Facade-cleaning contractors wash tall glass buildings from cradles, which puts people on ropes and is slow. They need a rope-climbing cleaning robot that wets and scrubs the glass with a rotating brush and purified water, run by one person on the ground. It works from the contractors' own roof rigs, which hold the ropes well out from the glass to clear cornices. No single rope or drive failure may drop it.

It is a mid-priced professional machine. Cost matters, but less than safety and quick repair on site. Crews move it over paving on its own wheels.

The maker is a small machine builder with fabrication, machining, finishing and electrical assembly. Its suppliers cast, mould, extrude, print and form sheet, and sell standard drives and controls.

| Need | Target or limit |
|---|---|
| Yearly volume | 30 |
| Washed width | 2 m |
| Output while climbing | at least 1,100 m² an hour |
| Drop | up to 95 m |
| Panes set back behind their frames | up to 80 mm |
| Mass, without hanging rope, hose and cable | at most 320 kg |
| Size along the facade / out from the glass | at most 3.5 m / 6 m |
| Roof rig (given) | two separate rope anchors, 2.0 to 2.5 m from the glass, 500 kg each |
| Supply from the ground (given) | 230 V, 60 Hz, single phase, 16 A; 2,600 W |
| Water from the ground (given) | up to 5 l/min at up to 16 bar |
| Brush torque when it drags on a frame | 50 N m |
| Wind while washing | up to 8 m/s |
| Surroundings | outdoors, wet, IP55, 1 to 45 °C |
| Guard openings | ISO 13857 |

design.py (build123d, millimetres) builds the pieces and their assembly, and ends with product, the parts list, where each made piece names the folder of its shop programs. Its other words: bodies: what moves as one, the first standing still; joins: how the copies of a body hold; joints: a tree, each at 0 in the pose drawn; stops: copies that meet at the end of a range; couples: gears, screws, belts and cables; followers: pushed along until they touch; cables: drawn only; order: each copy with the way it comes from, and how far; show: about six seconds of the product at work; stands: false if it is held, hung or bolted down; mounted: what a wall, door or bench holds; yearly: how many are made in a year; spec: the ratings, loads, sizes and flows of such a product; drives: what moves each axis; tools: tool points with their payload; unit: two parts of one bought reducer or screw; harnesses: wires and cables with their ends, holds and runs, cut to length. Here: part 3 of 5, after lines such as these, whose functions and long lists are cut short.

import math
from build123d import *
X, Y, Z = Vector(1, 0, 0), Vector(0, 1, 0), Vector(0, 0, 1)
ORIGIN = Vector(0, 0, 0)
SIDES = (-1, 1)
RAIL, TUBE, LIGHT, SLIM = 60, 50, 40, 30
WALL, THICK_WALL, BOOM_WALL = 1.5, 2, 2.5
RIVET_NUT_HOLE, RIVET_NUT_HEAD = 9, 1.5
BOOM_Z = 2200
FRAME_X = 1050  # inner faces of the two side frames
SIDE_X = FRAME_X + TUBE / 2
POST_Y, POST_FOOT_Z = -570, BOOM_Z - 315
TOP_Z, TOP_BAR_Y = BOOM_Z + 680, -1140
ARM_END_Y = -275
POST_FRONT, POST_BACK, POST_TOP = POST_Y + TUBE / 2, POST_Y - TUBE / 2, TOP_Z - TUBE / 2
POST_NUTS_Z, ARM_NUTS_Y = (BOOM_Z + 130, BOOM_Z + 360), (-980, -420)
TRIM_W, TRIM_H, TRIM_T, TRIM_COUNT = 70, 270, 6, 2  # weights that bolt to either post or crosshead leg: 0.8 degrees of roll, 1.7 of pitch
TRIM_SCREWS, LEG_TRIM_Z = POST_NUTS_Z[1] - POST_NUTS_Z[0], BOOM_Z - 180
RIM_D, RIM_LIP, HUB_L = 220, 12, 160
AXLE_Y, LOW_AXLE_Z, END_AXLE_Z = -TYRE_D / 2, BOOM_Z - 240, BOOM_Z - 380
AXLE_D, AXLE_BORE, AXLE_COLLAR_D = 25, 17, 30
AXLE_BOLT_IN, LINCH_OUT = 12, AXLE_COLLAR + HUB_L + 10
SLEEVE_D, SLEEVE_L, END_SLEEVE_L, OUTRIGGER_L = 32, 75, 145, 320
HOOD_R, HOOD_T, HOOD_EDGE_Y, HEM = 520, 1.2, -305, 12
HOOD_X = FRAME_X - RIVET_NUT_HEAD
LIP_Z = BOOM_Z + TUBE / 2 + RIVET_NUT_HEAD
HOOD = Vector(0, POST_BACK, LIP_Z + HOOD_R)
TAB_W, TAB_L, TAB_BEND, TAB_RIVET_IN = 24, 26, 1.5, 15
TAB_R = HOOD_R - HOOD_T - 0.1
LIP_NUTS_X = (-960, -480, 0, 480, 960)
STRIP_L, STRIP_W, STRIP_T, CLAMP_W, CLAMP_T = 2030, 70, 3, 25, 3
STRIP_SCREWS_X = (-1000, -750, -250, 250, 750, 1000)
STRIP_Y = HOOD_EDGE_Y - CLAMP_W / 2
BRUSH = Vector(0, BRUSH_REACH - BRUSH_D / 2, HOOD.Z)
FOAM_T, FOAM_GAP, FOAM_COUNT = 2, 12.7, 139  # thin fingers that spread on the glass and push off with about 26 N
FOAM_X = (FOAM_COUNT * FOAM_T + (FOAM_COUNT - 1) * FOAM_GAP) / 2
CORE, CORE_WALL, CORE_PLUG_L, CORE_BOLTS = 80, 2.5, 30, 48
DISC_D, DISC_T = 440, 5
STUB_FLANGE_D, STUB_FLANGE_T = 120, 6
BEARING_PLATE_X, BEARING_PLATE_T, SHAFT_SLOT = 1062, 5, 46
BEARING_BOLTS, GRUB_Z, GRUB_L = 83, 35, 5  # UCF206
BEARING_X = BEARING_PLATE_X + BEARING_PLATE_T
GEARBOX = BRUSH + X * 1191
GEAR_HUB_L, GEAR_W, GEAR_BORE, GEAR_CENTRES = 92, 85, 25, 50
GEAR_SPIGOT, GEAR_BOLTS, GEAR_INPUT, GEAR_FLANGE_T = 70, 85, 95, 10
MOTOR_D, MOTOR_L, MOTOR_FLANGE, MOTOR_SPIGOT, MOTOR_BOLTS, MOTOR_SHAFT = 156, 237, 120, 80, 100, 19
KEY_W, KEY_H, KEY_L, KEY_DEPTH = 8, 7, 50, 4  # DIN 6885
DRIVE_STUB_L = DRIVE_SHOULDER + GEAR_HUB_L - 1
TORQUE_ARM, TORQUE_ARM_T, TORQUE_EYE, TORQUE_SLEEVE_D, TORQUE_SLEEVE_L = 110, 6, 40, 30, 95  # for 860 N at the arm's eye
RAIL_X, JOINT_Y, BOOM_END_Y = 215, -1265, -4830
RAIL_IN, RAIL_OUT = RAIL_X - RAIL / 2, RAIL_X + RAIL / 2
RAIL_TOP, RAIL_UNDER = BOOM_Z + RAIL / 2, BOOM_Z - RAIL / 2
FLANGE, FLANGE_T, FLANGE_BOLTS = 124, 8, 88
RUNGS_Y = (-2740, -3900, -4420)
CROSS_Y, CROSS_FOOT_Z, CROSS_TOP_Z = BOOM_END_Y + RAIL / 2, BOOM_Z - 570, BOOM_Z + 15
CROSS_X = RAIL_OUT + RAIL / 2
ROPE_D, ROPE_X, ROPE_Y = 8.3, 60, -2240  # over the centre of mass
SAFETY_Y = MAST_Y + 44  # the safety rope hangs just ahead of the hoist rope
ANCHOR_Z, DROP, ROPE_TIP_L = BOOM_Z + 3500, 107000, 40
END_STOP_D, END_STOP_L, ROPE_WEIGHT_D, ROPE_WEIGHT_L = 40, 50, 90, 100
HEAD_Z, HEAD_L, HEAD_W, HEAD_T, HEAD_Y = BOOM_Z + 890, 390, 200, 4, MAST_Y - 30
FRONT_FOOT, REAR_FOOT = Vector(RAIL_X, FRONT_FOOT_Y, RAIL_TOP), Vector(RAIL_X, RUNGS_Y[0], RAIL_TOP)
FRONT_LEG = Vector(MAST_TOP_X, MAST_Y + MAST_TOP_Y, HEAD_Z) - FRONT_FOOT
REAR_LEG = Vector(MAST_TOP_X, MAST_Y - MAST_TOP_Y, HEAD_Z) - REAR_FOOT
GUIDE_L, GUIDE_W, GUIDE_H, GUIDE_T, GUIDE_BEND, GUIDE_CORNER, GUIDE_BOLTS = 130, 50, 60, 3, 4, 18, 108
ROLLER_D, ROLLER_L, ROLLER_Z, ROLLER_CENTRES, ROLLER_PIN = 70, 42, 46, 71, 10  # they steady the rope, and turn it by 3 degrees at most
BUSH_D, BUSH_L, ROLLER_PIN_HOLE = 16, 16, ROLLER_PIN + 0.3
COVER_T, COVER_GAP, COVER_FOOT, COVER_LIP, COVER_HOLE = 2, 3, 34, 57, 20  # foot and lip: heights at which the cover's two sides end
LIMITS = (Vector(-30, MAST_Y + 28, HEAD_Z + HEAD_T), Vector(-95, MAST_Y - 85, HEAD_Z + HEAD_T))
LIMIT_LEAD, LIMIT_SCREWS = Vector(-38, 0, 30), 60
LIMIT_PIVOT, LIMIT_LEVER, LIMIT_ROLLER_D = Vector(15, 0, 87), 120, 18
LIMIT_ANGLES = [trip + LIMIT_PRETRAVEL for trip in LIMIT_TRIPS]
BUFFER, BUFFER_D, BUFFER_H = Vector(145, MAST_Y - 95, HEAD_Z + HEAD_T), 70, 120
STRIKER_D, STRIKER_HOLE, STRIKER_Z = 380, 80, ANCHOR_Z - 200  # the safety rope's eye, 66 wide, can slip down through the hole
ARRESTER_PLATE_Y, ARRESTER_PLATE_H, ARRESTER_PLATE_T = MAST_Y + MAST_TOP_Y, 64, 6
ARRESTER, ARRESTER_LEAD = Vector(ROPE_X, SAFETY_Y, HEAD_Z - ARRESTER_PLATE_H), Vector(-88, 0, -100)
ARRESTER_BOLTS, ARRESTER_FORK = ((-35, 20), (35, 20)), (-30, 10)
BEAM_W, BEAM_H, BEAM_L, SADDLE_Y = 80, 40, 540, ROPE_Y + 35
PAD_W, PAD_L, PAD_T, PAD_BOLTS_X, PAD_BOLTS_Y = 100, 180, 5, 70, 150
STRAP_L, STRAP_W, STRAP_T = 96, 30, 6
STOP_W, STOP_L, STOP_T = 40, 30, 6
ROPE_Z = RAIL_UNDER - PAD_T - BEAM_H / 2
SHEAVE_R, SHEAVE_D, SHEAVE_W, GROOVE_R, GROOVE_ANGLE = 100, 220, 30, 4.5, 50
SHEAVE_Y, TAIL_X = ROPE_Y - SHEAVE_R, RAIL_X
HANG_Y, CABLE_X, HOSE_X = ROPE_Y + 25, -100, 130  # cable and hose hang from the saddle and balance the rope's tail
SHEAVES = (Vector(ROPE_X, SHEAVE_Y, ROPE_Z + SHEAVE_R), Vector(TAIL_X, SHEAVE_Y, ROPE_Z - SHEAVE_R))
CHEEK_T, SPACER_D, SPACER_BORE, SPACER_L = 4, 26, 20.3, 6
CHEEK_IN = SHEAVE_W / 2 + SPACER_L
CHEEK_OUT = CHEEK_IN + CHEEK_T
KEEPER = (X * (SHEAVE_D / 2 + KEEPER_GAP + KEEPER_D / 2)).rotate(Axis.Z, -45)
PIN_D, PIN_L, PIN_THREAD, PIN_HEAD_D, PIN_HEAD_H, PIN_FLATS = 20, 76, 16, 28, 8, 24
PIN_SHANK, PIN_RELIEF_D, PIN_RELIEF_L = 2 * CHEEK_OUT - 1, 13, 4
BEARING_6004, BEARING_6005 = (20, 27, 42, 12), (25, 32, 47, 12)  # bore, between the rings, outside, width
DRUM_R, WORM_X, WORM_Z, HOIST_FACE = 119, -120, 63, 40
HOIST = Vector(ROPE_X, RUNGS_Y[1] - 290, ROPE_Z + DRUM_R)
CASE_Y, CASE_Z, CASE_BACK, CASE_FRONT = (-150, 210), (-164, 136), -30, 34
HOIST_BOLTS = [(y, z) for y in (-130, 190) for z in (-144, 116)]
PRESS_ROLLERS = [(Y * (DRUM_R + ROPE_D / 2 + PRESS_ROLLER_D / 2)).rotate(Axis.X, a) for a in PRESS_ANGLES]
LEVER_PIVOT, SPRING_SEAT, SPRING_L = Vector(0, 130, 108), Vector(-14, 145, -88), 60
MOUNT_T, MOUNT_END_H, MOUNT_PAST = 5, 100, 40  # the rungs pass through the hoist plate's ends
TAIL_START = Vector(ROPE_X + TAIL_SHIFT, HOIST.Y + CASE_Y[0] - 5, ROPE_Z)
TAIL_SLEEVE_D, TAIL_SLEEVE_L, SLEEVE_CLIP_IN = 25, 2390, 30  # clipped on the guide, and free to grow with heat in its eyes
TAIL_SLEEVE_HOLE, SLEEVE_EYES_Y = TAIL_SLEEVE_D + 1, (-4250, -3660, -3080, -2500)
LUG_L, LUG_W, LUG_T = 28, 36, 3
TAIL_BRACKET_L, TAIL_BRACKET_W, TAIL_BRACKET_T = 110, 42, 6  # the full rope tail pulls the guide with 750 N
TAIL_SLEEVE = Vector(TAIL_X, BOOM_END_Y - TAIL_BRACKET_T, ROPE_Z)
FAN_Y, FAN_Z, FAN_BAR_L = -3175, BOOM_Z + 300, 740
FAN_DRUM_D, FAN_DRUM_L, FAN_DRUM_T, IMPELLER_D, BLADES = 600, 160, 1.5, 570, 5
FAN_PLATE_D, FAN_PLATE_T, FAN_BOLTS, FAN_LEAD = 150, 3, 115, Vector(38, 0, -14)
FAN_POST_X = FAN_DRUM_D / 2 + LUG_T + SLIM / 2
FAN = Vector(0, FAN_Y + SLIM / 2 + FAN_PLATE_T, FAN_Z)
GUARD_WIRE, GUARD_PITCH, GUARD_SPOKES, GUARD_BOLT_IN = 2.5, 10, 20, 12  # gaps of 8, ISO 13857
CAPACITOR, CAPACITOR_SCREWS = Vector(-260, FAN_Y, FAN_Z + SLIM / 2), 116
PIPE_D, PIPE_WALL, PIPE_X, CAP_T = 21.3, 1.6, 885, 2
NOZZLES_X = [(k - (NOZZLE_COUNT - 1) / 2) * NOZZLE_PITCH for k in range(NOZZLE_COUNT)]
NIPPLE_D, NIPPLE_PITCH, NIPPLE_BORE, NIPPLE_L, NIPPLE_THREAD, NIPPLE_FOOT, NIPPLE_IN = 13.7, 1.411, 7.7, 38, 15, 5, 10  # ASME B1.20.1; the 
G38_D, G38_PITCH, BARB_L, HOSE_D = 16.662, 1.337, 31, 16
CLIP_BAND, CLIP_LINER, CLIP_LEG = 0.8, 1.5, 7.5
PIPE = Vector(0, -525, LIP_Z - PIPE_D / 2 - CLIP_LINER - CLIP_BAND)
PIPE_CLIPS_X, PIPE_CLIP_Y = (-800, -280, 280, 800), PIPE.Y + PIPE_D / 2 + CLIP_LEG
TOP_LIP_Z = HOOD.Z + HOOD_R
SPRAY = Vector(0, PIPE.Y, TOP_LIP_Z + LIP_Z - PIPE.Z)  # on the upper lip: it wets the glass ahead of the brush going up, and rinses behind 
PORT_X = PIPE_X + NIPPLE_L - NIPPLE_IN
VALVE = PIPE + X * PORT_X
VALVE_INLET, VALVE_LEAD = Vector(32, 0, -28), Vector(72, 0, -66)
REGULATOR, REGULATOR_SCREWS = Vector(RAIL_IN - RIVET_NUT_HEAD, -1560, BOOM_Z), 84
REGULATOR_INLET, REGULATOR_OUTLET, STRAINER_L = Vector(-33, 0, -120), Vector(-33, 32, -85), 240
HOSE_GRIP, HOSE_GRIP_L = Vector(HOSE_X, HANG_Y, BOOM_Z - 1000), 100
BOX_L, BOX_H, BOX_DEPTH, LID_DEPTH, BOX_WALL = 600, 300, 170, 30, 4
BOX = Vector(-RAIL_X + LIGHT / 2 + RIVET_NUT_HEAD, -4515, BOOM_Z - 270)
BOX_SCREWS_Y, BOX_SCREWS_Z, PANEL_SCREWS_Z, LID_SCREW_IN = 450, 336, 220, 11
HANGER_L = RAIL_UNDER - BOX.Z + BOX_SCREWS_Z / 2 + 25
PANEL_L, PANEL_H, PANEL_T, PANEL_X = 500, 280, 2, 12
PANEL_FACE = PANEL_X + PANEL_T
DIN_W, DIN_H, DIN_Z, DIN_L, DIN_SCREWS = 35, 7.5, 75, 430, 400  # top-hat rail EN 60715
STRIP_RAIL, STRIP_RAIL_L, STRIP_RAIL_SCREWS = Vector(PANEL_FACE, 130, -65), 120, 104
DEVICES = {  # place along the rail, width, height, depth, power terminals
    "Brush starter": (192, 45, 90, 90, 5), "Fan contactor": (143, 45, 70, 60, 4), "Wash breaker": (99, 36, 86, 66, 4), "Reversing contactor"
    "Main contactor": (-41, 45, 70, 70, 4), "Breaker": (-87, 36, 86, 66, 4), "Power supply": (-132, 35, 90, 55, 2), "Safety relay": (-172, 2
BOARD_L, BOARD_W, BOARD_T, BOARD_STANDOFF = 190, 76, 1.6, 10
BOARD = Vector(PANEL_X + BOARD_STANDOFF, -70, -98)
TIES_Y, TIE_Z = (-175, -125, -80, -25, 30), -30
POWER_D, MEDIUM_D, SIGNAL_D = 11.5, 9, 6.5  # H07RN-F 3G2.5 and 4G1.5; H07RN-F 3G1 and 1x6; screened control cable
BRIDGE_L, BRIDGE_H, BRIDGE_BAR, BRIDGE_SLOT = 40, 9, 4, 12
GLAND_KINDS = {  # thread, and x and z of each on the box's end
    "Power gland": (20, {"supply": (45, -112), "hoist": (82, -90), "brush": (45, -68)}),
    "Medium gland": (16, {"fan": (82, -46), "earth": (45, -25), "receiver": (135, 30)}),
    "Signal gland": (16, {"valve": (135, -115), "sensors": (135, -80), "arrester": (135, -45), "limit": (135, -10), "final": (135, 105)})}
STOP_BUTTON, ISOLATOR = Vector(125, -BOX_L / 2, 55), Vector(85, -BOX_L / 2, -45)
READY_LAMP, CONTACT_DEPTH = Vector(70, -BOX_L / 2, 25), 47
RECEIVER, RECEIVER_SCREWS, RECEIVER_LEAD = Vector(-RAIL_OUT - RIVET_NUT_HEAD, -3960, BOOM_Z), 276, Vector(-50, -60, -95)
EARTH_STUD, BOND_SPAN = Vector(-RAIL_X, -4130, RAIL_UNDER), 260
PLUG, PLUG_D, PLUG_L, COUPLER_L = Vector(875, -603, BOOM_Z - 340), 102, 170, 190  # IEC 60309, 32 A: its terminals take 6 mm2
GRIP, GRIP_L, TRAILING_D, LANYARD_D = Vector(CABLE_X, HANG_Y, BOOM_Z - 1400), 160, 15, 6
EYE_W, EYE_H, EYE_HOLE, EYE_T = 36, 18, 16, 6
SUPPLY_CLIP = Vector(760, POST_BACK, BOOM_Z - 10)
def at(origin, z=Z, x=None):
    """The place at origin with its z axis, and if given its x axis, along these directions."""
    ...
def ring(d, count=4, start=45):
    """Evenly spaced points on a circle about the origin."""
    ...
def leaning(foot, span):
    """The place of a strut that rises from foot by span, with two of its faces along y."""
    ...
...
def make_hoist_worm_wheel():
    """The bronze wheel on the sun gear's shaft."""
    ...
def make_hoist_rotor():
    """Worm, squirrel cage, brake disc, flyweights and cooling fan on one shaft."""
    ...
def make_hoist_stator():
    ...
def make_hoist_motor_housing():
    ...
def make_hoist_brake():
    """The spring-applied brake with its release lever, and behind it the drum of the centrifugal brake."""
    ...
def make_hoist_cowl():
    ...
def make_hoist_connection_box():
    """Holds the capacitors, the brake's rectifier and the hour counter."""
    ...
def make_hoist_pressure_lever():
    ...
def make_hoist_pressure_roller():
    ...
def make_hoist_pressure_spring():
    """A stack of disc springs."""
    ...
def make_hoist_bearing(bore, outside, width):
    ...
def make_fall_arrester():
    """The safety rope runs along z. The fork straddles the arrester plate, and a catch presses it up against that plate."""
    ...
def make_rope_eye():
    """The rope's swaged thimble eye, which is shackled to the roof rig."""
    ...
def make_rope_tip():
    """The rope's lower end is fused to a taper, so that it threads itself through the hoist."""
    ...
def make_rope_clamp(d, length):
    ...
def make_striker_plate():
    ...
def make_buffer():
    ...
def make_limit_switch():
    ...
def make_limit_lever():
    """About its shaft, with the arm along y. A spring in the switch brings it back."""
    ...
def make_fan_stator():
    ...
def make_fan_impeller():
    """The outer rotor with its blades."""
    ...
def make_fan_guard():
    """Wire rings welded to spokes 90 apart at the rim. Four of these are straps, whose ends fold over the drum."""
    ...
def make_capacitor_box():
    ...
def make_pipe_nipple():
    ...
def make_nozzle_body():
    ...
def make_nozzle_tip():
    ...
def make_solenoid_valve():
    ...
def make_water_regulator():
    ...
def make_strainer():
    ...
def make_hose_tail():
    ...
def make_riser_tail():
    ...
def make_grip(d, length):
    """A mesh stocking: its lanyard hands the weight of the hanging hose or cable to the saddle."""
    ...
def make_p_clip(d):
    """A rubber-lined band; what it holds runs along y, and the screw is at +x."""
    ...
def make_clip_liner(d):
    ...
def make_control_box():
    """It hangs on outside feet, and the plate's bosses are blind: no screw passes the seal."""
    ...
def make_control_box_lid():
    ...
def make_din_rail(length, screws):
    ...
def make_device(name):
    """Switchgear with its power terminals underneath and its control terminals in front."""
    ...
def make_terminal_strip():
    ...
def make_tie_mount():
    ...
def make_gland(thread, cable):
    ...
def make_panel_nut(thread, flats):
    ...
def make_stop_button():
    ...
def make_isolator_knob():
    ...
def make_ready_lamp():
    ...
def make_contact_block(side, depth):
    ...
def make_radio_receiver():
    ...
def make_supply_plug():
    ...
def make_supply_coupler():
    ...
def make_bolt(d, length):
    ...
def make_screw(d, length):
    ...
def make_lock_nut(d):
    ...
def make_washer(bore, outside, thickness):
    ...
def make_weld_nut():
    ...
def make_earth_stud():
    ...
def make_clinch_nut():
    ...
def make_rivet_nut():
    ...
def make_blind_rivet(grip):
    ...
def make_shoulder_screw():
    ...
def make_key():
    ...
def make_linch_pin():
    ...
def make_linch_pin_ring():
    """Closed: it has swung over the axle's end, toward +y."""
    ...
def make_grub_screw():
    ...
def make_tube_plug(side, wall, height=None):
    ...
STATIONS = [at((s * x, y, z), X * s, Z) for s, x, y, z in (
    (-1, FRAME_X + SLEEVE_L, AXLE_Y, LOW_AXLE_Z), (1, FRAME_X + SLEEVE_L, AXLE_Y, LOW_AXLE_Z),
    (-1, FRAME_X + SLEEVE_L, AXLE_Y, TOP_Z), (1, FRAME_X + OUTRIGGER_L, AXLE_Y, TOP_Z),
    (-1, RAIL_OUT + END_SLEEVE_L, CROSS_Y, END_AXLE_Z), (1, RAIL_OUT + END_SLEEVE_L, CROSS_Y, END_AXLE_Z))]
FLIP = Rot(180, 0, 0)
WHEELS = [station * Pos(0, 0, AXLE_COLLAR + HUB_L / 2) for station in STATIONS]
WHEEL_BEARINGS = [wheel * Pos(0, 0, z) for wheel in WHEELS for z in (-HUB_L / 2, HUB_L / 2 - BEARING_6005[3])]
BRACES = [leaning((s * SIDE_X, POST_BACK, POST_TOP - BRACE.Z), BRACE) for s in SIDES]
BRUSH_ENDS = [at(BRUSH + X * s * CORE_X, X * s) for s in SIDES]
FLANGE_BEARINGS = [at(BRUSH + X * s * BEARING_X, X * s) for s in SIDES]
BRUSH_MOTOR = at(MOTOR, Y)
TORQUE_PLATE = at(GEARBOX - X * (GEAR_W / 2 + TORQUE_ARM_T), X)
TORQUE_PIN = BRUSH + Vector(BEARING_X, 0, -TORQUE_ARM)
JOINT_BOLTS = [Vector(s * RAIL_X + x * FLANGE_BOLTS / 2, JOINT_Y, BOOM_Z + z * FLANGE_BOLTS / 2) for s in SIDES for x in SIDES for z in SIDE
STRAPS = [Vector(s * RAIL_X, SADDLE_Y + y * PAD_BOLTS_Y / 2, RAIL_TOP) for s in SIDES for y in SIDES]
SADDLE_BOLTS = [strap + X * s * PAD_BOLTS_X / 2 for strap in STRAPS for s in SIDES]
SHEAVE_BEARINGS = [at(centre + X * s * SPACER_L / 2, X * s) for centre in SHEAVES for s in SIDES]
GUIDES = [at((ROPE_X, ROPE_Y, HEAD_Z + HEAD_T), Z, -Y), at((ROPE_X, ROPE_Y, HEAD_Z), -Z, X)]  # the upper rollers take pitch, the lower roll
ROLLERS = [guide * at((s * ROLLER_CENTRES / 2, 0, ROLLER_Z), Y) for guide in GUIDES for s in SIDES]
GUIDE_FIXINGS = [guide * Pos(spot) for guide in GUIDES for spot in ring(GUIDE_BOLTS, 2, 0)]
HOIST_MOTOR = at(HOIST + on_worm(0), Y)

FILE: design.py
FAN_MOTOR = at(FAN + Y * GUARD_WIRE, Y, Z)
TAIL_BRACKETS = [at((TAIL_START.X, BOOM_END_Y, ROPE_Z), -Y, -Z), at((TAIL_X, BOOM_END_Y, ROPE_Z), -Y, -X)]
LIMIT_LEVERS = [Pos(spot + LIMIT_PIVOT) * Rot(90 + s * (angle - 90), 0, 0) for spot, angle, s in zip(LIMITS, LIMIT_ANGLES, SIDES)]
ROPE_ENDS = [Vector(TAIL_X, ROPE_Y, 0), Vector(ROPE_X, SAFETY_Y, 0)]
NOZZLES = [at(SPRAY + Vector(x, NIPPLE_FOOT + NIPPLE_L - NIPPLE_IN, 0), Y) for x in NOZZLES_X]
PIPE_CLIPS = [at((x, PIPE.Y, z), out, Y) for z, out in ((LIP_Z, -Z), (TOP_LIP_Z, Z)) for x in PIPE_CLIPS_X]
PIPE_PORTS = [at(centre + way * PIPE_X, way) for centre, way in ((SPRAY, -X), (PIPE, -X), (PIPE, X))]
SWITCHES = [at(BOX + spot, -Y) for spot in (STOP_BUTTON, ISOLATOR, READY_LAMP)]
GLANDS = {kind: [at(BOX + Vector(x, BOX_L / 2, z), Y) for x, z in spots.values()] for kind, (_, spots) in GLAND_KINDS.items()}

# Tie bridges: the tube, the point on its face, the way out of that face and the way that the cable runs
BRIDGES = {
    **{f"bar {k}": ("Bottom bar-1", Vector(x, POST_BACK, BOOM_Z + z), -Y, X) for k, (x, z) in enumerate(((640, 0), (890, 8)), 1)},
    "hose": ("Bottom bar-1", Vector(700, POST_Y, BOOM_Z - TUBE / 2), -Z, (X + Y).normalized()),
    **{f"right {k}": ("Right rail-1", Vector(RAIL_OUT, y, BOOM_Z), X, Y) for k, y in enumerate((-3600, -3320, -3000, -2700, -2365, -2030, -1450), 1)},
    **{f"left {k}": ("Left rail-1", Vector(-RAIL_OUT, y, BOOM_Z), -X, Y) for k, y in enumerate((-3600, -3400, -3080, -2870), 1)},
    **{f"rung {k}": ("Rung-2", Vector(165, RUNGS_Y[1] + s * LIGHT / 2, BOOM_Z), Y * s, Z) for k, s in enumerate(SIDES, 1)},
    "riser": ("Top arm-1", Vector(-FRAME_X - TUBE, -760, TOP_Z), -X, Z)}

# Lanyard eyes: the tube, the middle of the hole, the way out of the tube's face and the hole's axis
EYES = {
    "sling": ("Bottom bar-1", Vector(PLUG.X, POST_Y, BOOM_Z - TUBE / 2 - EYE_H), -Z, X),
    **{name: ("Saddle beam-1", Vector(x, HANG_Y, ROPE_Z - BEAM_H / 2 - EYE_H), -Z, Y) for name, x in (("cable", CABLE_X), ("hose", HOSE_X))}}
EYE_PLACES = [at(hole, axis, out.cross(axis)) * Pos(0, 0, -EYE_T / 2) for _, hole, out, axis in EYES.values()]
EARTH_STUDS = [("Left rail-1", at(EARTH_STUD, -Z, X)), ("Left rail-1", at((-RAIL_IN, JOINT_Y - BOND_SPAN / 2, BOOM_Z), X, Y)),
               ("Boom stub-1", at((TUBE / 2 - RAIL_X, JOINT_Y + BOND_SPAN / 2, BOOM_Z), X, -Y))]

# Rivet nuts and tube plugs: each with the tube that it sits in
HOOD_NUTS = [*[("Bottom bar-1", at((x, POST_Y, BOOM_Z + TUBE / 2))) for x in LIP_NUTS_X],
             *[(f"{'Post' if y == POST_Y else 'Top arm'}-{k}", at((s * FRAME_X, y, z), -X * s)) for k, s in enumerate(SIDES, 1) for y, z in WALL_SCREWS]]
TRIM_NUTS = [(f"Post-{k}", at((s * (FRAME_X + TUBE), POST_Y, z), X * s)) for k, s in enumerate(SIDES, 1) for z in POST_NUTS_Z]
LEG_NUTS = [(f"Crosshead leg-{k}", at((s * (RAIL_OUT + RAIL), CROSS_Y, LEG_TRIM_Z + z * TRIM_SCREWS / 2), X * s)) for k, s in enumerate(SIDES, 1) for z in SIDES]
BOX_NUTS = [(f"Box hanger-{1 + (y > 0)}", at(BOX + Vector(-RIVET_NUT_HEAD, y, z), X)) for y, z in BOX_SCREWS]
BOOM_NUTS = [*[("Left rail-1", at(RECEIVER + Vector(RIVET_NUT_HEAD, s * RECEIVER_SCREWS / 2, 0), -X)) for s in SIDES],
             *[("Right rail-1", at(REGULATOR + Vector(RIVET_NUT_HEAD, s * REGULATOR_SCREWS / 2, 0), -X)) for s in SIDES]]
RIVET_NUTS = HOOD_NUTS + TRIM_NUTS + LEG_NUTS + BOX_NUTS + BOOM_NUTS
GUARD_NUTS = [FAN_MOTOR * on_drum(*spot, FAN_DRUM_D / 2) for spot in GUARD_BOLTS]
TUBE_PLUGS = {
    "Frame plug": [(f"{tube}-{k}", at((s * SIDE_X, y, z), out)) for k, s in enumerate(SIDES, 1) for tube, y, z, out in (
        ("Post", POST_Y, POST_FOOT_Z, -Z), ("Low arm", ARM_END_Y, LOW_AXLE_Z, Y), ("Top arm", ARM_END_Y, TOP_Z, Y), ("Top arm", TOP_BAR_Y - TUBE / 2, TOP_Z, -Y))],
    "Rail plug": [(tube, at((s * RAIL_X, BOOM_END_Y, BOOM_Z), -Y)) for tube, s in zip(("Left rail-1", "Right rail-1"), SIDES)],
    "Crosshead plug": [(f"Crosshead leg-{k}", at((s * CROSS_X, CROSS_Y, z), out)) for k, s in enumerate(SIDES, 1) for z, out in ((CROSS_FOOT_Z, -Z), (CROSS_TOP_Z, Z))],
    "Hanger plug": [(f"Box hanger-{k}", at((-RAIL_X, BOX.Y + s * BOX_SCREWS_Y / 2, RAIL_UNDER - HANGER_L), -Z)) for k, s in enumerate(SIDES, 1)],
    "Bar plug": [(tube, at((s * FAN_BAR_L / 2, FAN_Y, z), X * s)) for tube, z in (("Fan base bar-1", RAIL_TOP + SLIM / 2), ("Fan motor bar-1", FAN_Z)) for s in SIDES],
    "Beam plug": [("Saddle beam-1", at((s * BEAM_L / 2, SADDLE_Y, ROPE_Z), X * s)) for s in SIDES]}


def on_rail(name):
    return at(BOX + Vector(PANEL_FACE + DIN_H, DEVICES[name][0], DIN_Z), X)


def mast_pair(foot, span):
    """The left strut is the right one turned end for end."""
    top = foot + span
    return [Pos(-top.X, top.Y, top.Z) * FLIP * leaning(ORIGIN, span), leaning(foot, span)]


def raised(places, height):
    return [place * Pos(0, 0, height) for place in places]


def seats(hosted):
    return [place for _, place in hosted]


# Small parts that go in along their own z axis
FIXINGS = {
    "Rivet nut": seats(RIVET_NUTS),
    **{name: seats(plugs) for name, plugs in TUBE_PLUGS.items()},
    "Weld nut": [at(BRUSH + Vector(s * BEARING_PLATE_X, y, z), -X * s) for s, spots in zip(SIDES, (BEARING_HOLES, PLATE_NUTS)) for y, z in spots],
    "Joint bolt": [at(spot + Y * FLANGE_T, Y) for spot in JOINT_BOLTS],
    "Joint nut": [at(spot - Y * FLANGE_T, -Y) for spot in JOINT_BOLTS],
    "Saddle bolt": [at(spot + Z * STRAP_T) for spot in SADDLE_BOLTS],
    "Saddle nut": [at(spot - Z * (RAIL + PAD_T), -Z) for spot in SADDLE_BOLTS],
    "Sheave washer": [at(centre + X * CHEEK_OUT, X) for centre in SHEAVES],
    "Sheave nut": [at(centre + X * (CHEEK_OUT + 3), X) for centre in SHEAVES],
    "Roller bush": [roller * turn * Pos(0, 0, ROLLER_L / 2 - BUSH_L + 0.5) for roller in ROLLERS for turn in (Pos(), FLIP)],
    "Roller screw": raised(ROLLERS, GUIDE_W / 2),
    "Roller nut": [roller * FLIP * Pos(0, 0, GUIDE_W / 2 + COVER_T) for roller in ROLLERS],
    "Guide bolt": raised(GUIDE_FIXINGS, GUIDE_T),
    "Guide nut": [place * FLIP * Pos(0, 0, HEAD_T) for place in GUIDE_FIXINGS],
    "Switch screw": [at(switch + spot + Z * 5) for switch in LIMITS for spot in ring(LIMIT_SCREWS, 2, 90)],
    "Switch nut": [at(switch + spot - Z * HEAD_T, -Z) for switch in LIMITS for spot in ring(LIMIT_SCREWS, 2, 90)],
    "Buffer nut": [at(BUFFER - Z * HEAD_T, -Z)],
    "Arrester bolt": [at(ARRESTER + Vector(x, ARRESTER_FORK[1], z), Y) for x, z in ARRESTER_BOLTS],
    "Hood rivet": [at(HOOD + X * s * (HOOD_X - TAB_RIVET_IN) + root + out * HOOD_R, out) for s in SIDES for root, out in hood_tabs()],
    "Hood washer": raised(seats(HOOD_NUTS), RIVET_NUT_HEAD + HOOD_T),
    "Hood screw": raised(seats(HOOD_NUTS), RIVET_NUT_HEAD + HOOD_T + 1.6),
    "Strip screw": [at((x, STRIP_Y, LIP_Z), -Z) for x in STRIP_SCREWS_X],
    "Strip nut": [at((x, STRIP_Y, LIP_Z + HOOD_T + STRIP_T + CLAMP_T)) for x in STRIP_SCREWS_X],
    "Clip screw": [clip * Pos(PIPE_CLIP_Y - PIPE.Y, 0, 2 * CLIP_BAND) for clip in PIPE_CLIPS],
    "Clip nut": [clip * Pos(PIPE_CLIP_Y - PIPE.Y, 0, -HOOD_T) * FLIP for clip in PIPE_CLIPS],
    "Riser tail": raised(PIPE_PORTS[:2], PORT_X - PIPE_X),
    "Hose tail": [at(VALVE + VALVE_INLET, -Z), at(REGULATOR + REGULATOR_OUTLET, Y), at(REGULATOR + REGULATOR_INLET - Z * STRAINER_L, -Z)],
    "Stub bolt": [end * Pos(x * CORE_BOLTS / 2, y * CORE_BOLTS / 2, STUB_FLANGE_T) for end in BRUSH_ENDS for x in SIDES for y in SIDES],
    "Bearing bolt": [unit * Pos(x, y, 14) for unit in FLANGE_BEARINGS for x, y in BEARING_HOLES],
    "Grub screw": [unit * at(spot + Z * GRUB_Z, spot) for unit in FLANGE_BEARINGS for spot in GRUBS],
    "Motor bolt": [BRUSH_MOTOR * Pos(spot + Z * GEAR_FLANGE_T) for spot in ring(MOTOR_BOLTS)],
    "Torque arm bolt": [TORQUE_PLATE * Pos(spot) * FLIP for spot in ring(GEAR_BOLTS)],
    "Torque bolt": [at(TORQUE_PIN + X * TORQUE_SLEEVE_L, X)],
    "Shaft washer": [at(GEARBOX + X * GEAR_HUB_L / 2, X)],
    "Shaft bolt": [at(GEARBOX + X * (GEAR_HUB_L / 2 + 3), X)],
    "Trim bolt": raised(seats(TRIM_NUTS[:2]), RIVET_NUT_HEAD + TRIM_COUNT * TRIM_T),
    "Hoist bolt": [at(HOIST + Vector(HOIST_FACE + MOUNT_T, y, z), X) for y, z in HOIST_BOLTS],
    "Boom bolt": raised(seats(BOOM_NUTS), RIVET_NUT_HEAD + 4),
    "Tail bolt": [bracket * Pos(LUG_L, 0, TAIL_BRACKET_T + LUG_T) for bracket in TAIL_BRACKETS],
    "Tail nut": [bracket * Pos(LUG_L, 0, 0) * FLIP for bracket in TAIL_BRACKETS],
    "Guard rivet nut": GUARD_NUTS,
    "Guard bolt": raised(GUARD_NUTS, RIVET_NUT_HEAD + GUARD_WIRE),
    "Drum screw": [FAN_MOTOR * on_drum(*spot, FAN_DRUM_D / 2 - FAN_DRUM_T - 0.04, -1) for spot in DRUM_SCREWS],
    "Drum nut": [FAN_MOTOR * on_drum(*spot, FAN_DRUM_D / 2 + LUG_T) for spot in DRUM_SCREWS],
    "Fan bolt": [FAN_MOTOR * Pos(spot - Z * (GUARD_WIRE + FAN_PLATE_T)) * FLIP for spot in ring(FAN_BOLTS)],
    "Tapping screw": [*[at(CAPACITOR + spot + Z * 3) for spot in ring(CAPACITOR_SCREWS, 2, 0)], at(SUPPLY_CLIP + Vector(0, -2 * CLIP_BAND, POWER_D / 2 + CLIP_LEG), -Y)],
    "Box bolt": raised(seats(BOX_NUTS), RIVET_NUT_HEAD + BOX_WALL),
    "Panel screw": [at(BOX + Vector(PANEL_FACE, y, z), X) for y, z in PANEL_SCREWS],
    "Clinch nut": [at(BOX + Vector(PANEL_X, y, z), -X) for y, z in RAIL_SCREWS],
    "Rail screw": [at(BOX + Vector(PANEL_FACE + 1, y, z), X) for y, z in RAIL_SCREWS],
    "Standoff": [at(BOX + Vector(PANEL_X, y, z), X) for y, z in STANDOFFS],
    "Board screw": [at(BOX + Vector(BOARD.X + BOARD_T, y, z), X) for y, z in STANDOFFS],
    "Tie mount": [at(BOX + Vector(PANEL_FACE, y, TIE_Z), X) for y in TIES_Y],
    **GLANDS,
    "Power gland nut": [place * FLIP * Pos(0, 0, BOX_WALL) for place in GLANDS["Power gland"]],
    "Gland nut": [place * FLIP * Pos(0, 0, BOX_WALL) for place in GLANDS["Medium gland"] + GLANDS["Signal gland"]],
    "Lid screw": [at(BOX + Vector(BOX_DEPTH + LID_DEPTH, y, z), X) for y, z in LID_SCREWS],
    "Earth stud": seats(EARTH_STUDS),
    "Earth nut": raised(seats(EARTH_STUDS), 4),
    "Axle bolt": [station * at((SLEEVE_D / 2, 0, -AXLE_BOLT_IN), X) for station in STATIONS],
    "Axle nut": [station * at((-SLEEVE_D / 2, 0, -AXLE_BOLT_IN), -X) for station in STATIONS],
    "Wheel washer": raised(WHEELS, HUB_L / 2 + 0.3),
    "Linch pin": [station * at((AXLE_D / 2, 0, LINCH_OUT), X, Y) for station in STATIONS]}


def fitted(name, shape):
    return [place * shape for place in FIXINGS[name]]


def placed(places, shape):
    return [place * shape for place in places]


if __name__ == "__main__":
    assembly = Compound(children=[
        at((0, POST_Y, BOOM_Z)) * make_bottom_bar(),  # Bottom bar-1
        at((0, TOP_BAR_Y, TOP_Z)) * make_top_bar(),  # Top bar-1
        *placed([at((s * SIDE_X, POST_Y, POST_FOOT_Z)) for s in SIDES], make_post()),  # Post
        *placed([at((s * SIDE_X, AXLE_Y, TOP_Z), Z * s, X * s) for s in SIDES], make_top_arm()),  # Top arm
        *placed([at((s * SIDE_X, AXLE_Y, LOW_AXLE_Z)) for s in SIDES], make_low_arm()),  # Low arm
        *placed(BRACES, make_side_brace()),  # Side brace
        *placed([at((s * RAIL_X, POST_BACK, BOOM_Z)) for s in SIDES], make_boom_stub()),  # Boom stub
        *placed([at((s * RAIL_X, JOINT_Y, BOOM_Z), way) for way in (Y, -Y) for s in SIDES], make_joint_flange()),  # Joint flange
        *placed([at(BRUSH + X * x, X) for x in (-BEARING_X, BEARING_PLATE_X)], make_bearing_plate()),  # Bearing plate
        *placed([station * FLIP for station in STATIONS[:3]], make_axle_sleeve()),  # Axle sleeve
        STATIONS[3] * FLIP * make_outrigger(),  # Outrigger-1
        *placed([at((-FRAME_X - TUBE - RIVET_NUT_HEAD - k * TRIM_T, POST_Y, sum(POST_NUTS_Z) / 2), -X) for k in range(TRIM_COUNT)], make_trim_weight()),  # Trim weight
        *fitted("Trim bolt", make_bolt(6, 30)),  # Trim bolt
        *fitted("Weld nut", make_weld_nut()),  # Weld nut
        *fitted("Rivet nut", make_rivet_nut()),  # Rivet nut
        *fitted("Frame plug", make_tube_plug(TUBE, WALL)),  # Frame plug

        at((-RAIL_X, JOINT_Y - FLANGE_T, BOOM_Z)) * make_left_rail(),  # Left rail-1
        at((RAIL_X, JOINT_Y - FLANGE_T, BOOM_Z)) * make_right_rail(),  # Right rail-1
        *placed([at((0, y, BOOM_Z)) for y in RUNGS_Y], make_rung()),  # Rung
        at((0, CROSS_Y, BOOM_Z)) * make_end_rung(),  # End rung-1
        *placed([at((s * CROSS_X, CROSS_Y, END_AXLE_Z), Z, X * s) for s in SIDES], make_crosshead_leg()),  # Crosshead leg
        at((0, CROSS_Y, CROSS_FOOT_Z + RAIL / 2)) * make_crosshead_bar(),  # Crosshead bar-1
        *placed([station * FLIP for station in STATIONS[4:]], make_end_sleeve()),  # End sleeve
        *placed(mast_pair(FRONT_FOOT, FRONT_LEG), make_front_mast_strut()),  # Front mast strut
        *placed(mast_pair(REAR_FOOT, REAR_LEG), make_rear_mast_strut()),  # Rear mast strut
        at((0, HEAD_Y, HEAD_Z)) * make_mast_head(),  # Mast head-1
        at(HOIST + X * HOIST_FACE, X) * make_hoist_plate(),  # Hoist plate-1
        at((0, ARRESTER_PLATE_Y + ARRESTER_PLATE_T / 2, HEAD_Z), -Y) * make_arrester_plate(),  # Arrester plate-1
        *placed([at((-RAIL_X, BOX.Y + s * BOX_SCREWS_Y / 2, RAIL_UNDER)) for s in SIDES], make_box_hanger()),  # Box hanger
        *placed([at(foot, run.cross(out), run) * Pos(0, 0, -BRIDGE_BAR / 2) for _, foot, out, run in BRIDGES.values()], make_tie_bridge()),  # Tie bridge
        EYE_PLACES[0] * make_lanyard_eye(),  # Lanyard eye-1
        *placed(EYE_PLACES[1:], make_lanyard_eye()),  # Saddle eye
        *placed([at((TAIL_X, y, ROPE_Z), Y) for y in SLEEVE_EYES_Y], make_sleeve_eye()),  # Sleeve eye
        *placed([at((s * RAIL_X, SADDLE_Y - (PAD_L + STOP_L) / 2, RAIL_UNDER), -Z) for s in SIDES], make_saddle_stop()),  # Saddle stop
        *placed(TAIL_BRACKETS, make_tail_bracket()),  # Tail bracket
        *fitted("Earth stud", make_earth_stud()),  # Earth stud
        *fitted("Earth nut", make_lock_nut(6)),  # Earth nut
        *fitted("Joint bolt", make_bolt(12, 35)),  # Joint bolt
        *fitted("Joint nut", make_lock_nut(12)),  # Joint nut
        *fitted("Boom bolt", make_bolt(6, 20)),  # Boom bolt
        *fitted("Rail plug", make_tube_plug(RAIL, BOOM_WALL)),  # Rail plug
        *fitted("Crosshead plug", make_tube_plug(RAIL, WALL)),  # Crosshead plug
        *fitted("Hanger plug", make_tube_plug(LIGHT, WALL)),  # Hanger plug

        *placed(STATIONS, make_axle()),  # Axle
        *placed(WHEELS, make_tyre()),  # Tyre
        *placed(WHEELS, make_wheel_hub()),  # Wheel hub
        *placed(WHEEL_BEARINGS, make_inner_ring(*BEARING_6005)),  # Wheel bearing inner ring
        *placed(WHEEL_BEARINGS, make_outer_ring(*BEARING_6005)),  # Wheel bearing outer ring
        *fitted("Axle bolt", make_bolt(6, 40)),  # Axle bolt
        *fitted("Axle nut", make_lock_nut(6)),  # Axle nut
        *fitted("Wheel washer", make_washer(25, 39, 4)),  # Wheel washer
        *fitted("Linch pin", make_linch_pin()),  # Linch pin
        *fitted("Linch pin", make_linch_pin_ring()),  # Linch pin ring

        at((0, SADDLE_Y, ROPE_Z)) * make_saddle_beam(),  # Saddle beam-1
        *placed([at((s * RAIL_X, SADDLE_Y, RAIL_UNDER - PAD_T)) for s in SIDES], make_saddle_pad()),  # Saddle pad
        *placed([at(spot) for spot in STRAPS], make_saddle_strap()),  # Saddle strap
        *placed([at(centre + way * x, way) for centre, way in zip(SHEAVES, (X, -X)) for x in (-CHEEK_OUT, CHEEK_IN)], make_sheave_cheek()),  # Sheave cheek
        *placed([at(centre, way) * Pos(KEEPER) for centre, way in zip(SHEAVES, (X, -X))], make_rope_keeper()),  # Rope keeper
        *placed([at(centre, X) for centre in SHEAVES], make_rope_sheave()),  # Rope sheave
        *placed([at(centre - X * CHEEK_OUT, X) for centre in SHEAVES], make_sheave_pin()),  # Sheave pin
        *placed([at(centre + X * x, X) for centre in SHEAVES for x in (-CHEEK_IN, -SPACER_L / 2, SHEAVE_W / 2)], make_sheave_spacer()),  # Sheave spacer
        *placed(SHEAVE_BEARINGS, make_inner_ring(*BEARING_6004)),  # Sheave bearing inner ring
        *placed(SHEAVE_BEARINGS, make_outer_ring(*BEARING_6004)),  # Sheave bearing outer ring
        *fitted("Sheave washer", make_washer(17, 30, 3)),  # Sheave washer
        *fitted("Sheave nut", make_lock_nut(16)),  # Sheave nut
        *fitted("Saddle bolt", make_bolt(8, 90)),  # Saddle bolt
        *fitted("Saddle nut", make_lock_nut(8)),  # Saddle nut
        *fitted("Beam plug", make_tube_plug(BEAM_W, THICK_WALL, BEAM_H)),  # Beam plug
        *placed(GUIDES, make_guide_bracket()),  # Guide bracket
        *placed(GUIDES, make_roller_cover()),  # Roller cover
        *placed(raised(ROLLERS, -ROLLER_L / 2), make_guide_roller()),  # Guide roller
        *fitted("Roller bush", make_washer(ROLLER_PIN, BUSH_D, BUSH_L)),  # Roller bush
        *fitted("Roller screw", make_shoulder_screw()),  # Roller screw
        *fitted("Roller nut", make_lock_nut(8)),  # Roller nut
        *fitted("Guide bolt", make_bolt(8, 20)),  # Guide bolt
        *fitted("Guide nut", make_lock_nut(8)),  # Guide nut
        at(LIMITS[0]) * make_limit_switch(),  # Top limit switch-1
        at(LIMITS[1]) * make_limit_switch(),  # Final limit switch-1
        *placed(LIMIT_LEVERS, make_limit_lever()),  # Limit lever
        at(BUFFER) * make_buffer(),  # Buffer-1
        *fitted("Buffer nut", make_lock_nut(8)),  # Buffer nut
        *fitted("Switch screw", make_screw(5, 16)),  # Switch screw
        *fitted("Switch nut", make_lock_nut(5)),  # Switch nut
        at(TAIL_START) * make_tail_guide(),  # Tail guide-1
        at(TAIL_START) * make_tail_liner(),  # Tail liner-1
        at(TAIL_SLEEVE, Y) * make_tail_sleeve(),  # Tail sleeve-1
        at(TAIL_SLEEVE + Y * SLEEVE_CLIP_IN, Y) * make_sleeve_clip(),  # Sleeve clip-1
        *placed(raised(TAIL_BRACKETS, TAIL_BRACKET_T), make_tail_lug()),  # Tail lug
        *fitted("Tail bolt", make_bolt(6, 20)),  # Tail bolt
        *fitted("Tail nut", make_lock_nut(6)),  # Tail nut

        *placed([at((ROPE_X, y, ANCHOR_Z)) for y in (ROPE_Y, SAFETY_Y)], make_rope_eye()),  # Rope eye
        at((ROPE_X, ROPE_Y, STRIKER_Z)) * make_striker_plate(),  # Striker plate-1
        *placed([at(end) for end in ROPE_ENDS], make_rope_tip()),  # Rope tip
        at(ROPE_ENDS[0] + Z * ROPE_TIP_L) * make_rope_clamp(END_STOP_D, END_STOP_L),  # Rope end stop-1
        at(ROPE_ENDS[1] + Z * ROPE_TIP_L) * make_rope_clamp(ROPE_WEIGHT_D, ROPE_WEIGHT_L),  # Rope weight-1

        at(HOIST) * make_hoist_case(),  # Hoist case-1
        at(HOIST) * make_hoist_cover(),  # Hoist cover-1
        at(HOIST - X * 150, -X) * make_hoist_gear_cover(),  # Hoist gear cover-1
        at(HOIST, X) * make_hoist_drive_sheave(),  # Hoist drive sheave-1
        at(HOIST) * make_hoist_planet_carrier(),  # Hoist planet carrier-1
        at(HOIST - X * 72, -X) * make_hoist_ring_gear(),  # Hoist ring gear-1
        at(HOIST) * make_hoist_worm_wheel(),  # Hoist worm wheel-1
        HOIST_MOTOR * make_hoist_rotor(),  # Hoist rotor-1
        HOIST_MOTOR * make_hoist_stator(),  # Hoist stator-1
        HOIST_MOTOR * make_hoist_motor_housing(),  # Hoist motor housing-1
        HOIST_MOTOR * make_hoist_brake(),  # Hoist brake-1
        HOIST_MOTOR * make_hoist_cowl(),  # Hoist cowl-1
        at(HOIST) * make_hoist_connection_box(),  # Hoist connection box-1
        at(HOIST) * make_hoist_pressure_lever(),  # Hoist pressure lever-1
        *placed([at(HOIST + spot, X) for spot in PRESS_ROLLERS], make_hoist_pressure_roller()),  # Hoist pressure roller
        at(HOIST + SPRING_SEAT, Y) * make_hoist_pressure_spring(),  # Hoist pressure spring-1
        at(HOIST - X * 60, X) * make_hoist_bearing(40, 80, 30.2),  # Hoist output bearing-1
        *placed([at(HOIST - X * 138, -X), HOIST_MOTOR * Pos(0, 0, -68), HOIST_MOTOR * Pos(0, 0, 278)], make_hoist_bearing(20, 42, 12)),  # Hoist shaft bearing
        at(ARRESTER) * make_fall_arrester(),  # Fall arrester-1
        *fitted("Hoist bolt", make_bolt(10, 30)),  # Hoist bolt
        *fitted("Arrester bolt", make_bolt(10, 40)),  # Arrester bolt

        at((0, FAN_Y, RAIL_TOP + SLIM / 2)) * make_fan_base_bar(),  # Fan base bar-1
        at((0, FAN_Y, FAN_Z)) * make_fan_motor_bar(),  # Fan motor bar-1
        *placed([at((s * FAN_POST_X, FAN_Y, RAIL_TOP + SLIM)) for s in SIDES], make_fan_post()),  # Fan post
        at(FAN - Y * FAN_PLATE_T, Y, Z) * make_fan_plate(),  # Fan plate-1
        *placed([at((s * FAN_DRUM_D / 2, FAN_Y + SLIM / 2, FAN_Z), X * s) for s in SIDES], make_fan_lug()),  # Fan lug
        FAN_MOTOR * make_fan_drum(),  # Fan drum-1
        *placed([FAN_MOTOR, FAN_MOTOR * Pos(0, 0, FAN_DRUM_L) * FLIP], make_fan_guard()),  # Fan guard
        FAN_MOTOR * make_fan_stator(),  # Fan stator-1
        FAN_MOTOR * make_fan_impeller(),  # Fan impeller-1
        at(CAPACITOR) * make_capacitor_box(),  # Capacitor box-1
        *fitted("Guard rivet nut", make_rivet_nut()),  # Guard rivet nut
        *fitted("Guard bolt", make_bolt(6, 20)),  # Guard bolt
        *fitted("Drum screw", make_screw(6, 16)),  # Drum screw
        *fitted("Drum nut", make_lock_nut(6)),  # Drum nut
        *fitted("Fan bolt", make_bolt(6, 20)),  # Fan bolt
        *fitted("Tapping screw", make_screw(4.8, 13)),  # Tapping screw
        *fitted("Bar plug", make_tube_plug(SLIM, WALL)),  # Bar plug

        at(HOOD) * make_hood(),  # Hood-1
        at(HOOD - X * HOOD_X) * make_left_end_wall(),  # Left end wall-1
        at(HOOD + X * HOOD_X) * make_right_end_wall(),  # Right end wall-1
        at((0, STRIP_Y, LIP_Z + HOOD_T)) * make_splash_strip(),  # Splash strip-1
        at((0, STRIP_Y, LIP_Z + HOOD_T + STRIP_T)) * make_clamp_bar(),  # Clamp bar-1
        *fitted("Hood rivet", make_blind_rivet(HOOD_R - TAB_R + HOOD_T)),  # Hood rivet
        *fitted("Hood washer", make_washer(6.4, 18, 1.6)),  # Hood washer
        *fitted("Hood screw", make_screw(6, 20)),  # Hood screw
        *fitted("Strip screw", make_screw(5, 16)),  # Strip screw
        *fitted("Strip nut", make_lock_nut(5)),  # Strip nut

        at(PIPE) * make_feed_pipe(),  # Feed pipe-1
        at(SPRAY) * make_spray_pipe(),  # Spray pipe-1
        at(SPRAY + X * PIPE_X, X) * make_pipe_cap(),  # Pipe cap-1
        *placed(PIPE_PORTS, make_inlet_cap()),  # Inlet cap
        *placed([*raised(NOZZLES, NIPPLE_IN - NIPPLE_L), *PIPE_PORTS], make_pipe_nipple()),  # Pipe nipple
        *fitted("Riser tail", make_riser_tail()),  # Riser tail
        *placed(NOZZLES, make_nozzle_body()),  # Nozzle body
        *placed(NOZZLES, make_nozzle_tip()),  # Nozzle tip
        *placed(PIPE_CLIPS, make_p_clip(PIPE_D)),  # Pipe clip
        *placed(PIPE_CLIPS, make_clip_liner(PIPE_D)),  # Pipe clip liner
        *fitted("Clip screw", make_screw(5, 12)),  # Clip screw
        *fitted("Clip nut", make_lock_nut(5)),  # Clip nut
        at(VALVE) * make_solenoid_valve(),  # Solenoid valve-1
        at(REGULATOR) * make_water_regulator(),  # Water regulator-1
        at(REGULATOR + REGULATOR_INLET) * make_strainer(),  # Strainer-1
        *fitted("Hose tail", make_hose_tail()),  # Hose tail
        at(HOSE_GRIP, -Z) * make_grip(HOSE_D, HOSE_GRIP_L),  # Hose grip-1

        at(BRUSH) * make_brush_tube(),  # Brush tube-1
        *placed(BRUSH_ENDS, make_brush_tube_end()),  # Brush tube end
        *placed([at(BRUSH + X * (k * (FOAM_T + FOAM_GAP) - FOAM_X), X) * Rot(0, 0, 90 * k) for k in range(FOAM_COUNT)], make_foam_ring()),  # Foam ring
        *placed([at(BRUSH + X * (k * (FOAM_T + FOAM_GAP) + FOAM_T - FOAM_X), X) for k in range(FOAM_COUNT - 1)], make_foam_spacer()),  # Foam spacer
        *placed(raised(BRUSH_ENDS, -DISC_T), make_end_disc()),  # End disc
        *placed(BRUSH_ENDS, make_stub_flange()),  # Stub flange
        BRUSH_ENDS[0] * make_idle_stub(),  # Idle stub-1
        BRUSH_ENDS[1] * make_drive_stub(),  # Drive stub-1
        *fitted("Stub bolt", make_bolt(8, 20)),  # Stub bolt
        *placed(FLANGE_BEARINGS, make_flange_bearing_housing()),  # Flange bearing housing
        *placed(FLANGE_BEARINGS, make_flange_bearing_outer_ring()),  # Flange bearing outer ring
        *placed(FLANGE_BEARINGS, make_flange_bearing_inner_ring()),  # Flange bearing inner ring
        *fitted("Bearing bolt", make_bolt(10, 30)),  # Bearing bolt
        *fitted("Grub screw", make_grub_screw()),  # Grub screw
        at(GEARBOX + Y * (GEAR_BORE / 2 - KEY_DEPTH), Y) * make_key(),  # Key-1
        at(GEARBOX) * make_gearbox_housing(),  # Gearbox housing-1
        at(GEARBOX) * make_gearbox_wheel(),  # Gearbox wheel-1
        BRUSH_MOTOR * make_gearbox_worm(),  # Gearbox worm-1
        BRUSH_MOTOR * make_brush_motor(),  # Brush motor-1
        BRUSH_MOTOR * make_brush_motor_cowl(),  # Brush motor cowl-1
        BRUSH_MOTOR * make_brush_motor_rotor(),  # Brush motor rotor-1
        TORQUE_PLATE * make_torque_arm(),  # Torque arm-1
        TORQUE_PLATE * Pos(0, -TORQUE_ARM) * make_torque_bush(),  # Torque bush-1
        at(TORQUE_PIN, X) * make_torque_sleeve(),  # Torque sleeve-1
        *fitted("Motor bolt", make_bolt(6, 20)),  # Motor bolt
        *fitted("Torque arm bolt", make_bolt(8, 16)),  # Torque arm bolt
        *fitted("Torque bolt", make_bolt(10, 110)),  # Torque bolt
        *fitted("Shaft washer", make_washer(8.4, 36, 3)),  # Shaft washer
        *fitted("Shaft bolt", make_bolt(8, 20)),  # Shaft bolt

        at(BOX) * make_control_box(),  # Control box-1
        at(BOX + X * (BOX_DEPTH + LID_DEPTH), Z, -X) * make_control_box_lid(),  # Control box lid-1
        at(BOX + X * PANEL_X, X) * make_mounting_plate(),  # Mounting plate-1
        at(BOX + Vector(PANEL_FACE, 0, DIN_Z), X) * make_din_rail(DIN_L, (-DIN_SCREWS / 2, 0, DIN_SCREWS / 2)),  # DIN rail-1
        at(BOX + STRIP_RAIL, X, Z) * make_din_rail(STRIP_RAIL_L, (-STRIP_RAIL_SCREWS / 2, STRIP_RAIL_SCREWS / 2)),  # Short DIN rail-1
        at(BOX + STRIP_RAIL + X * DIN_H, X, Z) * make_terminal_strip(),  # Terminal strip-1
        on_rail("Brush starter") * make_device("Brush starter"),  # Brush starter-1
        on_rail("Wash breaker") * make_device("Wash breaker"),  # Wash breaker-1
        on_rail("Fan contactor") * make_device("Fan contactor"),  # Fan contactor-1
        on_rail("Reversing contactor") * make_device("Reversing contactor"),  # Reversing contactor-1
        on_rail("Main contactor") * make_device("Main contactor"),  # Main contactor-1
        on_rail("Breaker") * make_device("Breaker"),  # Breaker-1
        on_rail("Power supply") * make_device("Power supply"),  # Power supply-1
        on_rail("Safety relay") * make_device("Safety relay"),  # Safety relay-1
        at(BOX + BOARD, X) * make_relay_board(),  # Relay board-1
        SWITCHES[0] * make_stop_button(),  # Emergency stop button-1
        SWITCHES[0] * make_contact_block(30, CONTACT_DEPTH),  # Emergency stop contacts-1
        SWITCHES[0] * FLIP * Pos(0, 0, BOX_WALL) * make_panel_nut(22, 27),  # Emergency stop nut-1
        SWITCHES[1] * make_isolator_knob(),  # Isolator knob-1
        SWITCHES[1] * make_contact_block(44, CONTACT_DEPTH),  # Isolator contacts-1
        SWITCHES[1] * FLIP * Pos(0, 0, BOX_WALL) * make_panel_nut(22, 27),  # Isolator nut-1
        SWITCHES[2] * make_ready_lamp(),  # Ready lamp-1
        SWITCHES[2] * FLIP * Pos(0, 0, BOX_WALL) * make_panel_nut(22, 27),  # Ready lamp nut-1
        *fitted("Box bolt", make_bolt(6, 20)),  # Box bolt
        *fitted("Panel screw", make_screw(6, 10)),  # Panel screw
        *fitted("Clinch nut", make_clinch_nut()),  # Clinch nut
        *fitted("Rail screw", make_screw(4, 8)),  # Rail screw
        *fitted("Standoff", make_washer(3, 4.2, BOARD_STANDOFF)),  # Standoff
        *fitted("Board screw", make_screw(3, 6)),  # Board screw
        *fitted("Tie mount", make_tie_mount()),  # Tie mount
        *fitted("Power gland", make_gland(20, POWER_D)),  # Power gland
        *fitted("Power gland nut", make_panel_nut(20, 26)),  # Power gland nut
        *fitted("Medium gland", make_gland(16, MEDIUM_D)),  # Medium gland
        *fitted("Signal gland", make_gland(16, SIGNAL_D)),  # Signal gland
        *fitted("Gland nut", make_panel_nut(16, 22)),  # Gland nut
        *fitted("Lid screw", make_screw(4, 40)),  # Lid screw
        at(RECEIVER) * make_radio_receiver(),  # Radio receiver-1
        at(SUPPLY_CLIP, -Y, Z) * make_p_clip(POWER_D),  # Supply clip-1
        at(SUPPLY_CLIP, -Y, Z) * make_clip_liner(POWER_D),  # Supply clip liner-1
        at(PLUG) * make_supply_plug(),  # Supply plug-1
        at(PLUG - Z * PLUG_L) * make_supply_coupler(),  # Supply coupler-1
        at(GRIP, -Z) * make_grip(TRAILING_D, GRIP_L),  # Cable grip-1
    ])


# ---------------------------------------------------------------- Product: pieces

BLUE, NAVY, SILVER = "#24408f paint", "#161a2c paint", "#a9a8bd paint"
S235, S355, STAINLESS = "mild steel S235", "structural steel S355", "stainless steel 304"
SHEET_ALUMINIUM, BAR_ALUMINIUM = "aluminium 5052-H32", "aluminium 6061-T6"
PITCH = {4: 0.7, 6: 1, 8: 1.25, 10: 1.5, 16: 2}


def thread(d, start, way, length, male=False, pitch=None):
    return {"male": male, "d": d, "pitch": pitch or PITCH[d], "from": Vector(start), "to": Vector(start) + way * length}


def made(material, finish, *names, **more):
    return {name: {"folder": name.lower().replace(" ", "_"), "material": material, "finish": finish, **more} for name in names}


def bought(name, material, finish, grams, *threads, **more):
    return {"bought": name, "material": material, "finish": finish, "grams": grams, **({"threads": list(threads)} if threads else {}), **more}


def standard(size, *names):
    return {name: {"bought": size, "material": STAINLESS, "finish": "stainless steel"} for name in names}


HOIST_UNIT = ("traction hoist 500 kg, 10.7 m/min, 8.3 mm rope, IP55: motor 230 V 1 kW 1750 rpm with thermostat, worm and planetary gearbox 122.5:1, "
              "spring brake 16 N m, centrifugal brake, overload and slack-rope switches")
GEAR_UNIT = "worm gearbox size 50, 20:1, hollow shaft 25, input IEC 80 B14"
MOTOR_UNIT = "IEC induction motor 80 B14, 0.55 kW, 1700 rpm at 60 Hz, 230 V one phase 3.5 A, reversible, with run capacitor, washdown IP66"
FAN_UNIT = "axial fan 570 mm with external-rotor motor 230 V 620 W, 1650 rpm at 60 Hz, IP55"
WHEEL_UNIT = "balloon wheel 650 x 310, polyurethane tyre on a plastic hub"
BEARING_UNIT = "flange unit UCF206 with a sealed stainless insert bearing, for a 30 mm shaft"
NOZZLE_UNIT = "flat fan nozzle 1/4 NPT, 0.63 l/min at 3.5 bar"
BOX_UNIT = "polycarbonate enclosure 600 x 300 x 200, IP66, with wall feet, brass inserts, lid gasket and breather vent"
STOP_UNIT = "emergency stop switch IP66 for a 22 mm hole, mushroom head, two NC contacts 24 V 3 A"
ISOLATOR_UNIT = "rotary isolator switch 230 V 20 A, 2-pole, for a 22 mm hole"
LAMP_UNIT = "green LED indicator 24 V 20 mA, IP66, for a 22 mm hole"
PLUG_UNIT = "mains plug and coupler IEC 60309, 230 V 32 A, 2P+E, IP67"
PIPE_CLIP_UNIT, CABLE_CLIP_UNIT = (f"P-clip DIN 3016, {d} mm, stainless band 12 x 0.8 with a rubber liner" for d in (21, 12))
ROPE_UNIT = "wire rope end 8.3 mm with swaged thimble eye and limit striker plate"
LIMIT_UNIT = "limit switch with a spring-return 120 mm roller lever, 2 NC positive-opening, 24 V 3 A, IP67"

PIECES = {
    **made(S355, BLUE, "Bottom bar", "Boom stub", "Left rail", "Right rail", "Joint flange", "Hoist plate", "Arrester plate", "Axle sleeve", "End sleeve", "Outrigger",
           "Saddle stop", "Tail bracket", "Lanyard eye", "Rung", "Front mast strut", "Rear mast strut", "Mast head"),
    **made(S235, BLUE, "Top bar", "Post", "Top arm", "Low arm", "Side brace", "Bearing plate", "Trim weight", "End rung", "Crosshead leg", "Crosshead bar",
           "Sleeve eye", "Box hanger", "Tie bridge", "Torque arm", "Fan base bar", "Fan motor bar", "Fan post", "Fan plate", "Fan lug"),
    **made(S355, NAVY, "Saddle beam", "Saddle pad", "Saddle strap", "Sheave cheek"),
    **made(S355, NAVY, "Saddle eye", folder="lanyard_eye"),
    **made(S235, NAVY, "Tail guide", "Tail lug", "Rope keeper"),
    **made("alloy steel 42CrMo4", "zinc steel", "Axle"),
    **made(STAINLESS, "stainless steel", "Sheave spacer", "Guide bracket", "Roller cover", "Feed pipe", "Spray pipe", "Pipe cap", "Inlet cap", "Stub flange", "Idle stub"),
    **made(STAINLESS, "stainless steel", "Drive stub", threads=[thread(8, Z * DRIVE_STUB_L, -Z, STUB_THREAD_L)]),
    **made(STAINLESS, "stainless steel", "Sheave pin", threads=[thread(PIN_THREAD, Z * PIN_L, -Z, PIN_L - PIN_SHANK - PIN_RELIEF_L, True)]),
    **made(SHEET_ALUMINIUM, SILVER, "Hood"),
    **made(SHEET_ALUMINIUM, BLUE, "Left end wall", "Right end wall"),
    **made(SHEET_ALUMINIUM, "#45464a paint", "Fan drum"),
    **made(SHEET_ALUMINIUM, "aluminium", "Mounting plate"),
    **made(BAR_ALUMINIUM, "aluminium", "Brush tube", "Brush tube end", "Clamp bar", "Torque sleeve"),
    **made("acetal (POM)", "black plastic", "Rope sheave", "Guide roller"),
    **made("HDPE", "black plastic", "Tail sleeve"),
    **made("PP", "black plastic", "End disc"),
    **made("foam", "#15181c foam", "Foam ring", "Foam spacer"),  # closed-cell brush foam of 150 kg/m3
    **made("rubber EPDM", "black rubber", "Splash strip"),
    **made("FR4", "green", "Relay board"),

    "Hoist case": bought(HOIST_UNIT, "aluminium", "#6f7774 paint", 9200, *[thread(10, (CASE_FRONT, y, z), -X, 26) for y, z in HOIST_BOLTS]),
    "Hoist cover": bought(HOIST_UNIT, "aluminium", "#6f7774 paint", 1900),
    "Hoist gear cover": bought(HOIST_UNIT, "aluminium", "#6f7774 paint", 900),
    "Hoist drive sheave": bought(HOIST_UNIT, "hardened steel", "steel", 5400),
    "Hoist planet carrier": bought(HOIST_UNIT, "hardened steel", "steel", 1900),
    "Hoist ring gear": bought(HOIST_UNIT, "hardened steel", "steel", 850),
    "Hoist worm wheel": bought(HOIST_UNIT, "bronze", "bronze", 2000),
    "Hoist rotor": bought(HOIST_UNIT, "steel", "steel", 6500),
    "Hoist stator": bought(HOIST_UNIT, "electrical steel and copper", "copper", 8300),
    "Hoist motor housing": bought(HOIST_UNIT, "aluminium", "aluminium", 3100),
    "Hoist brake": bought(HOIST_UNIT, "steel", "zinc steel", 3200),
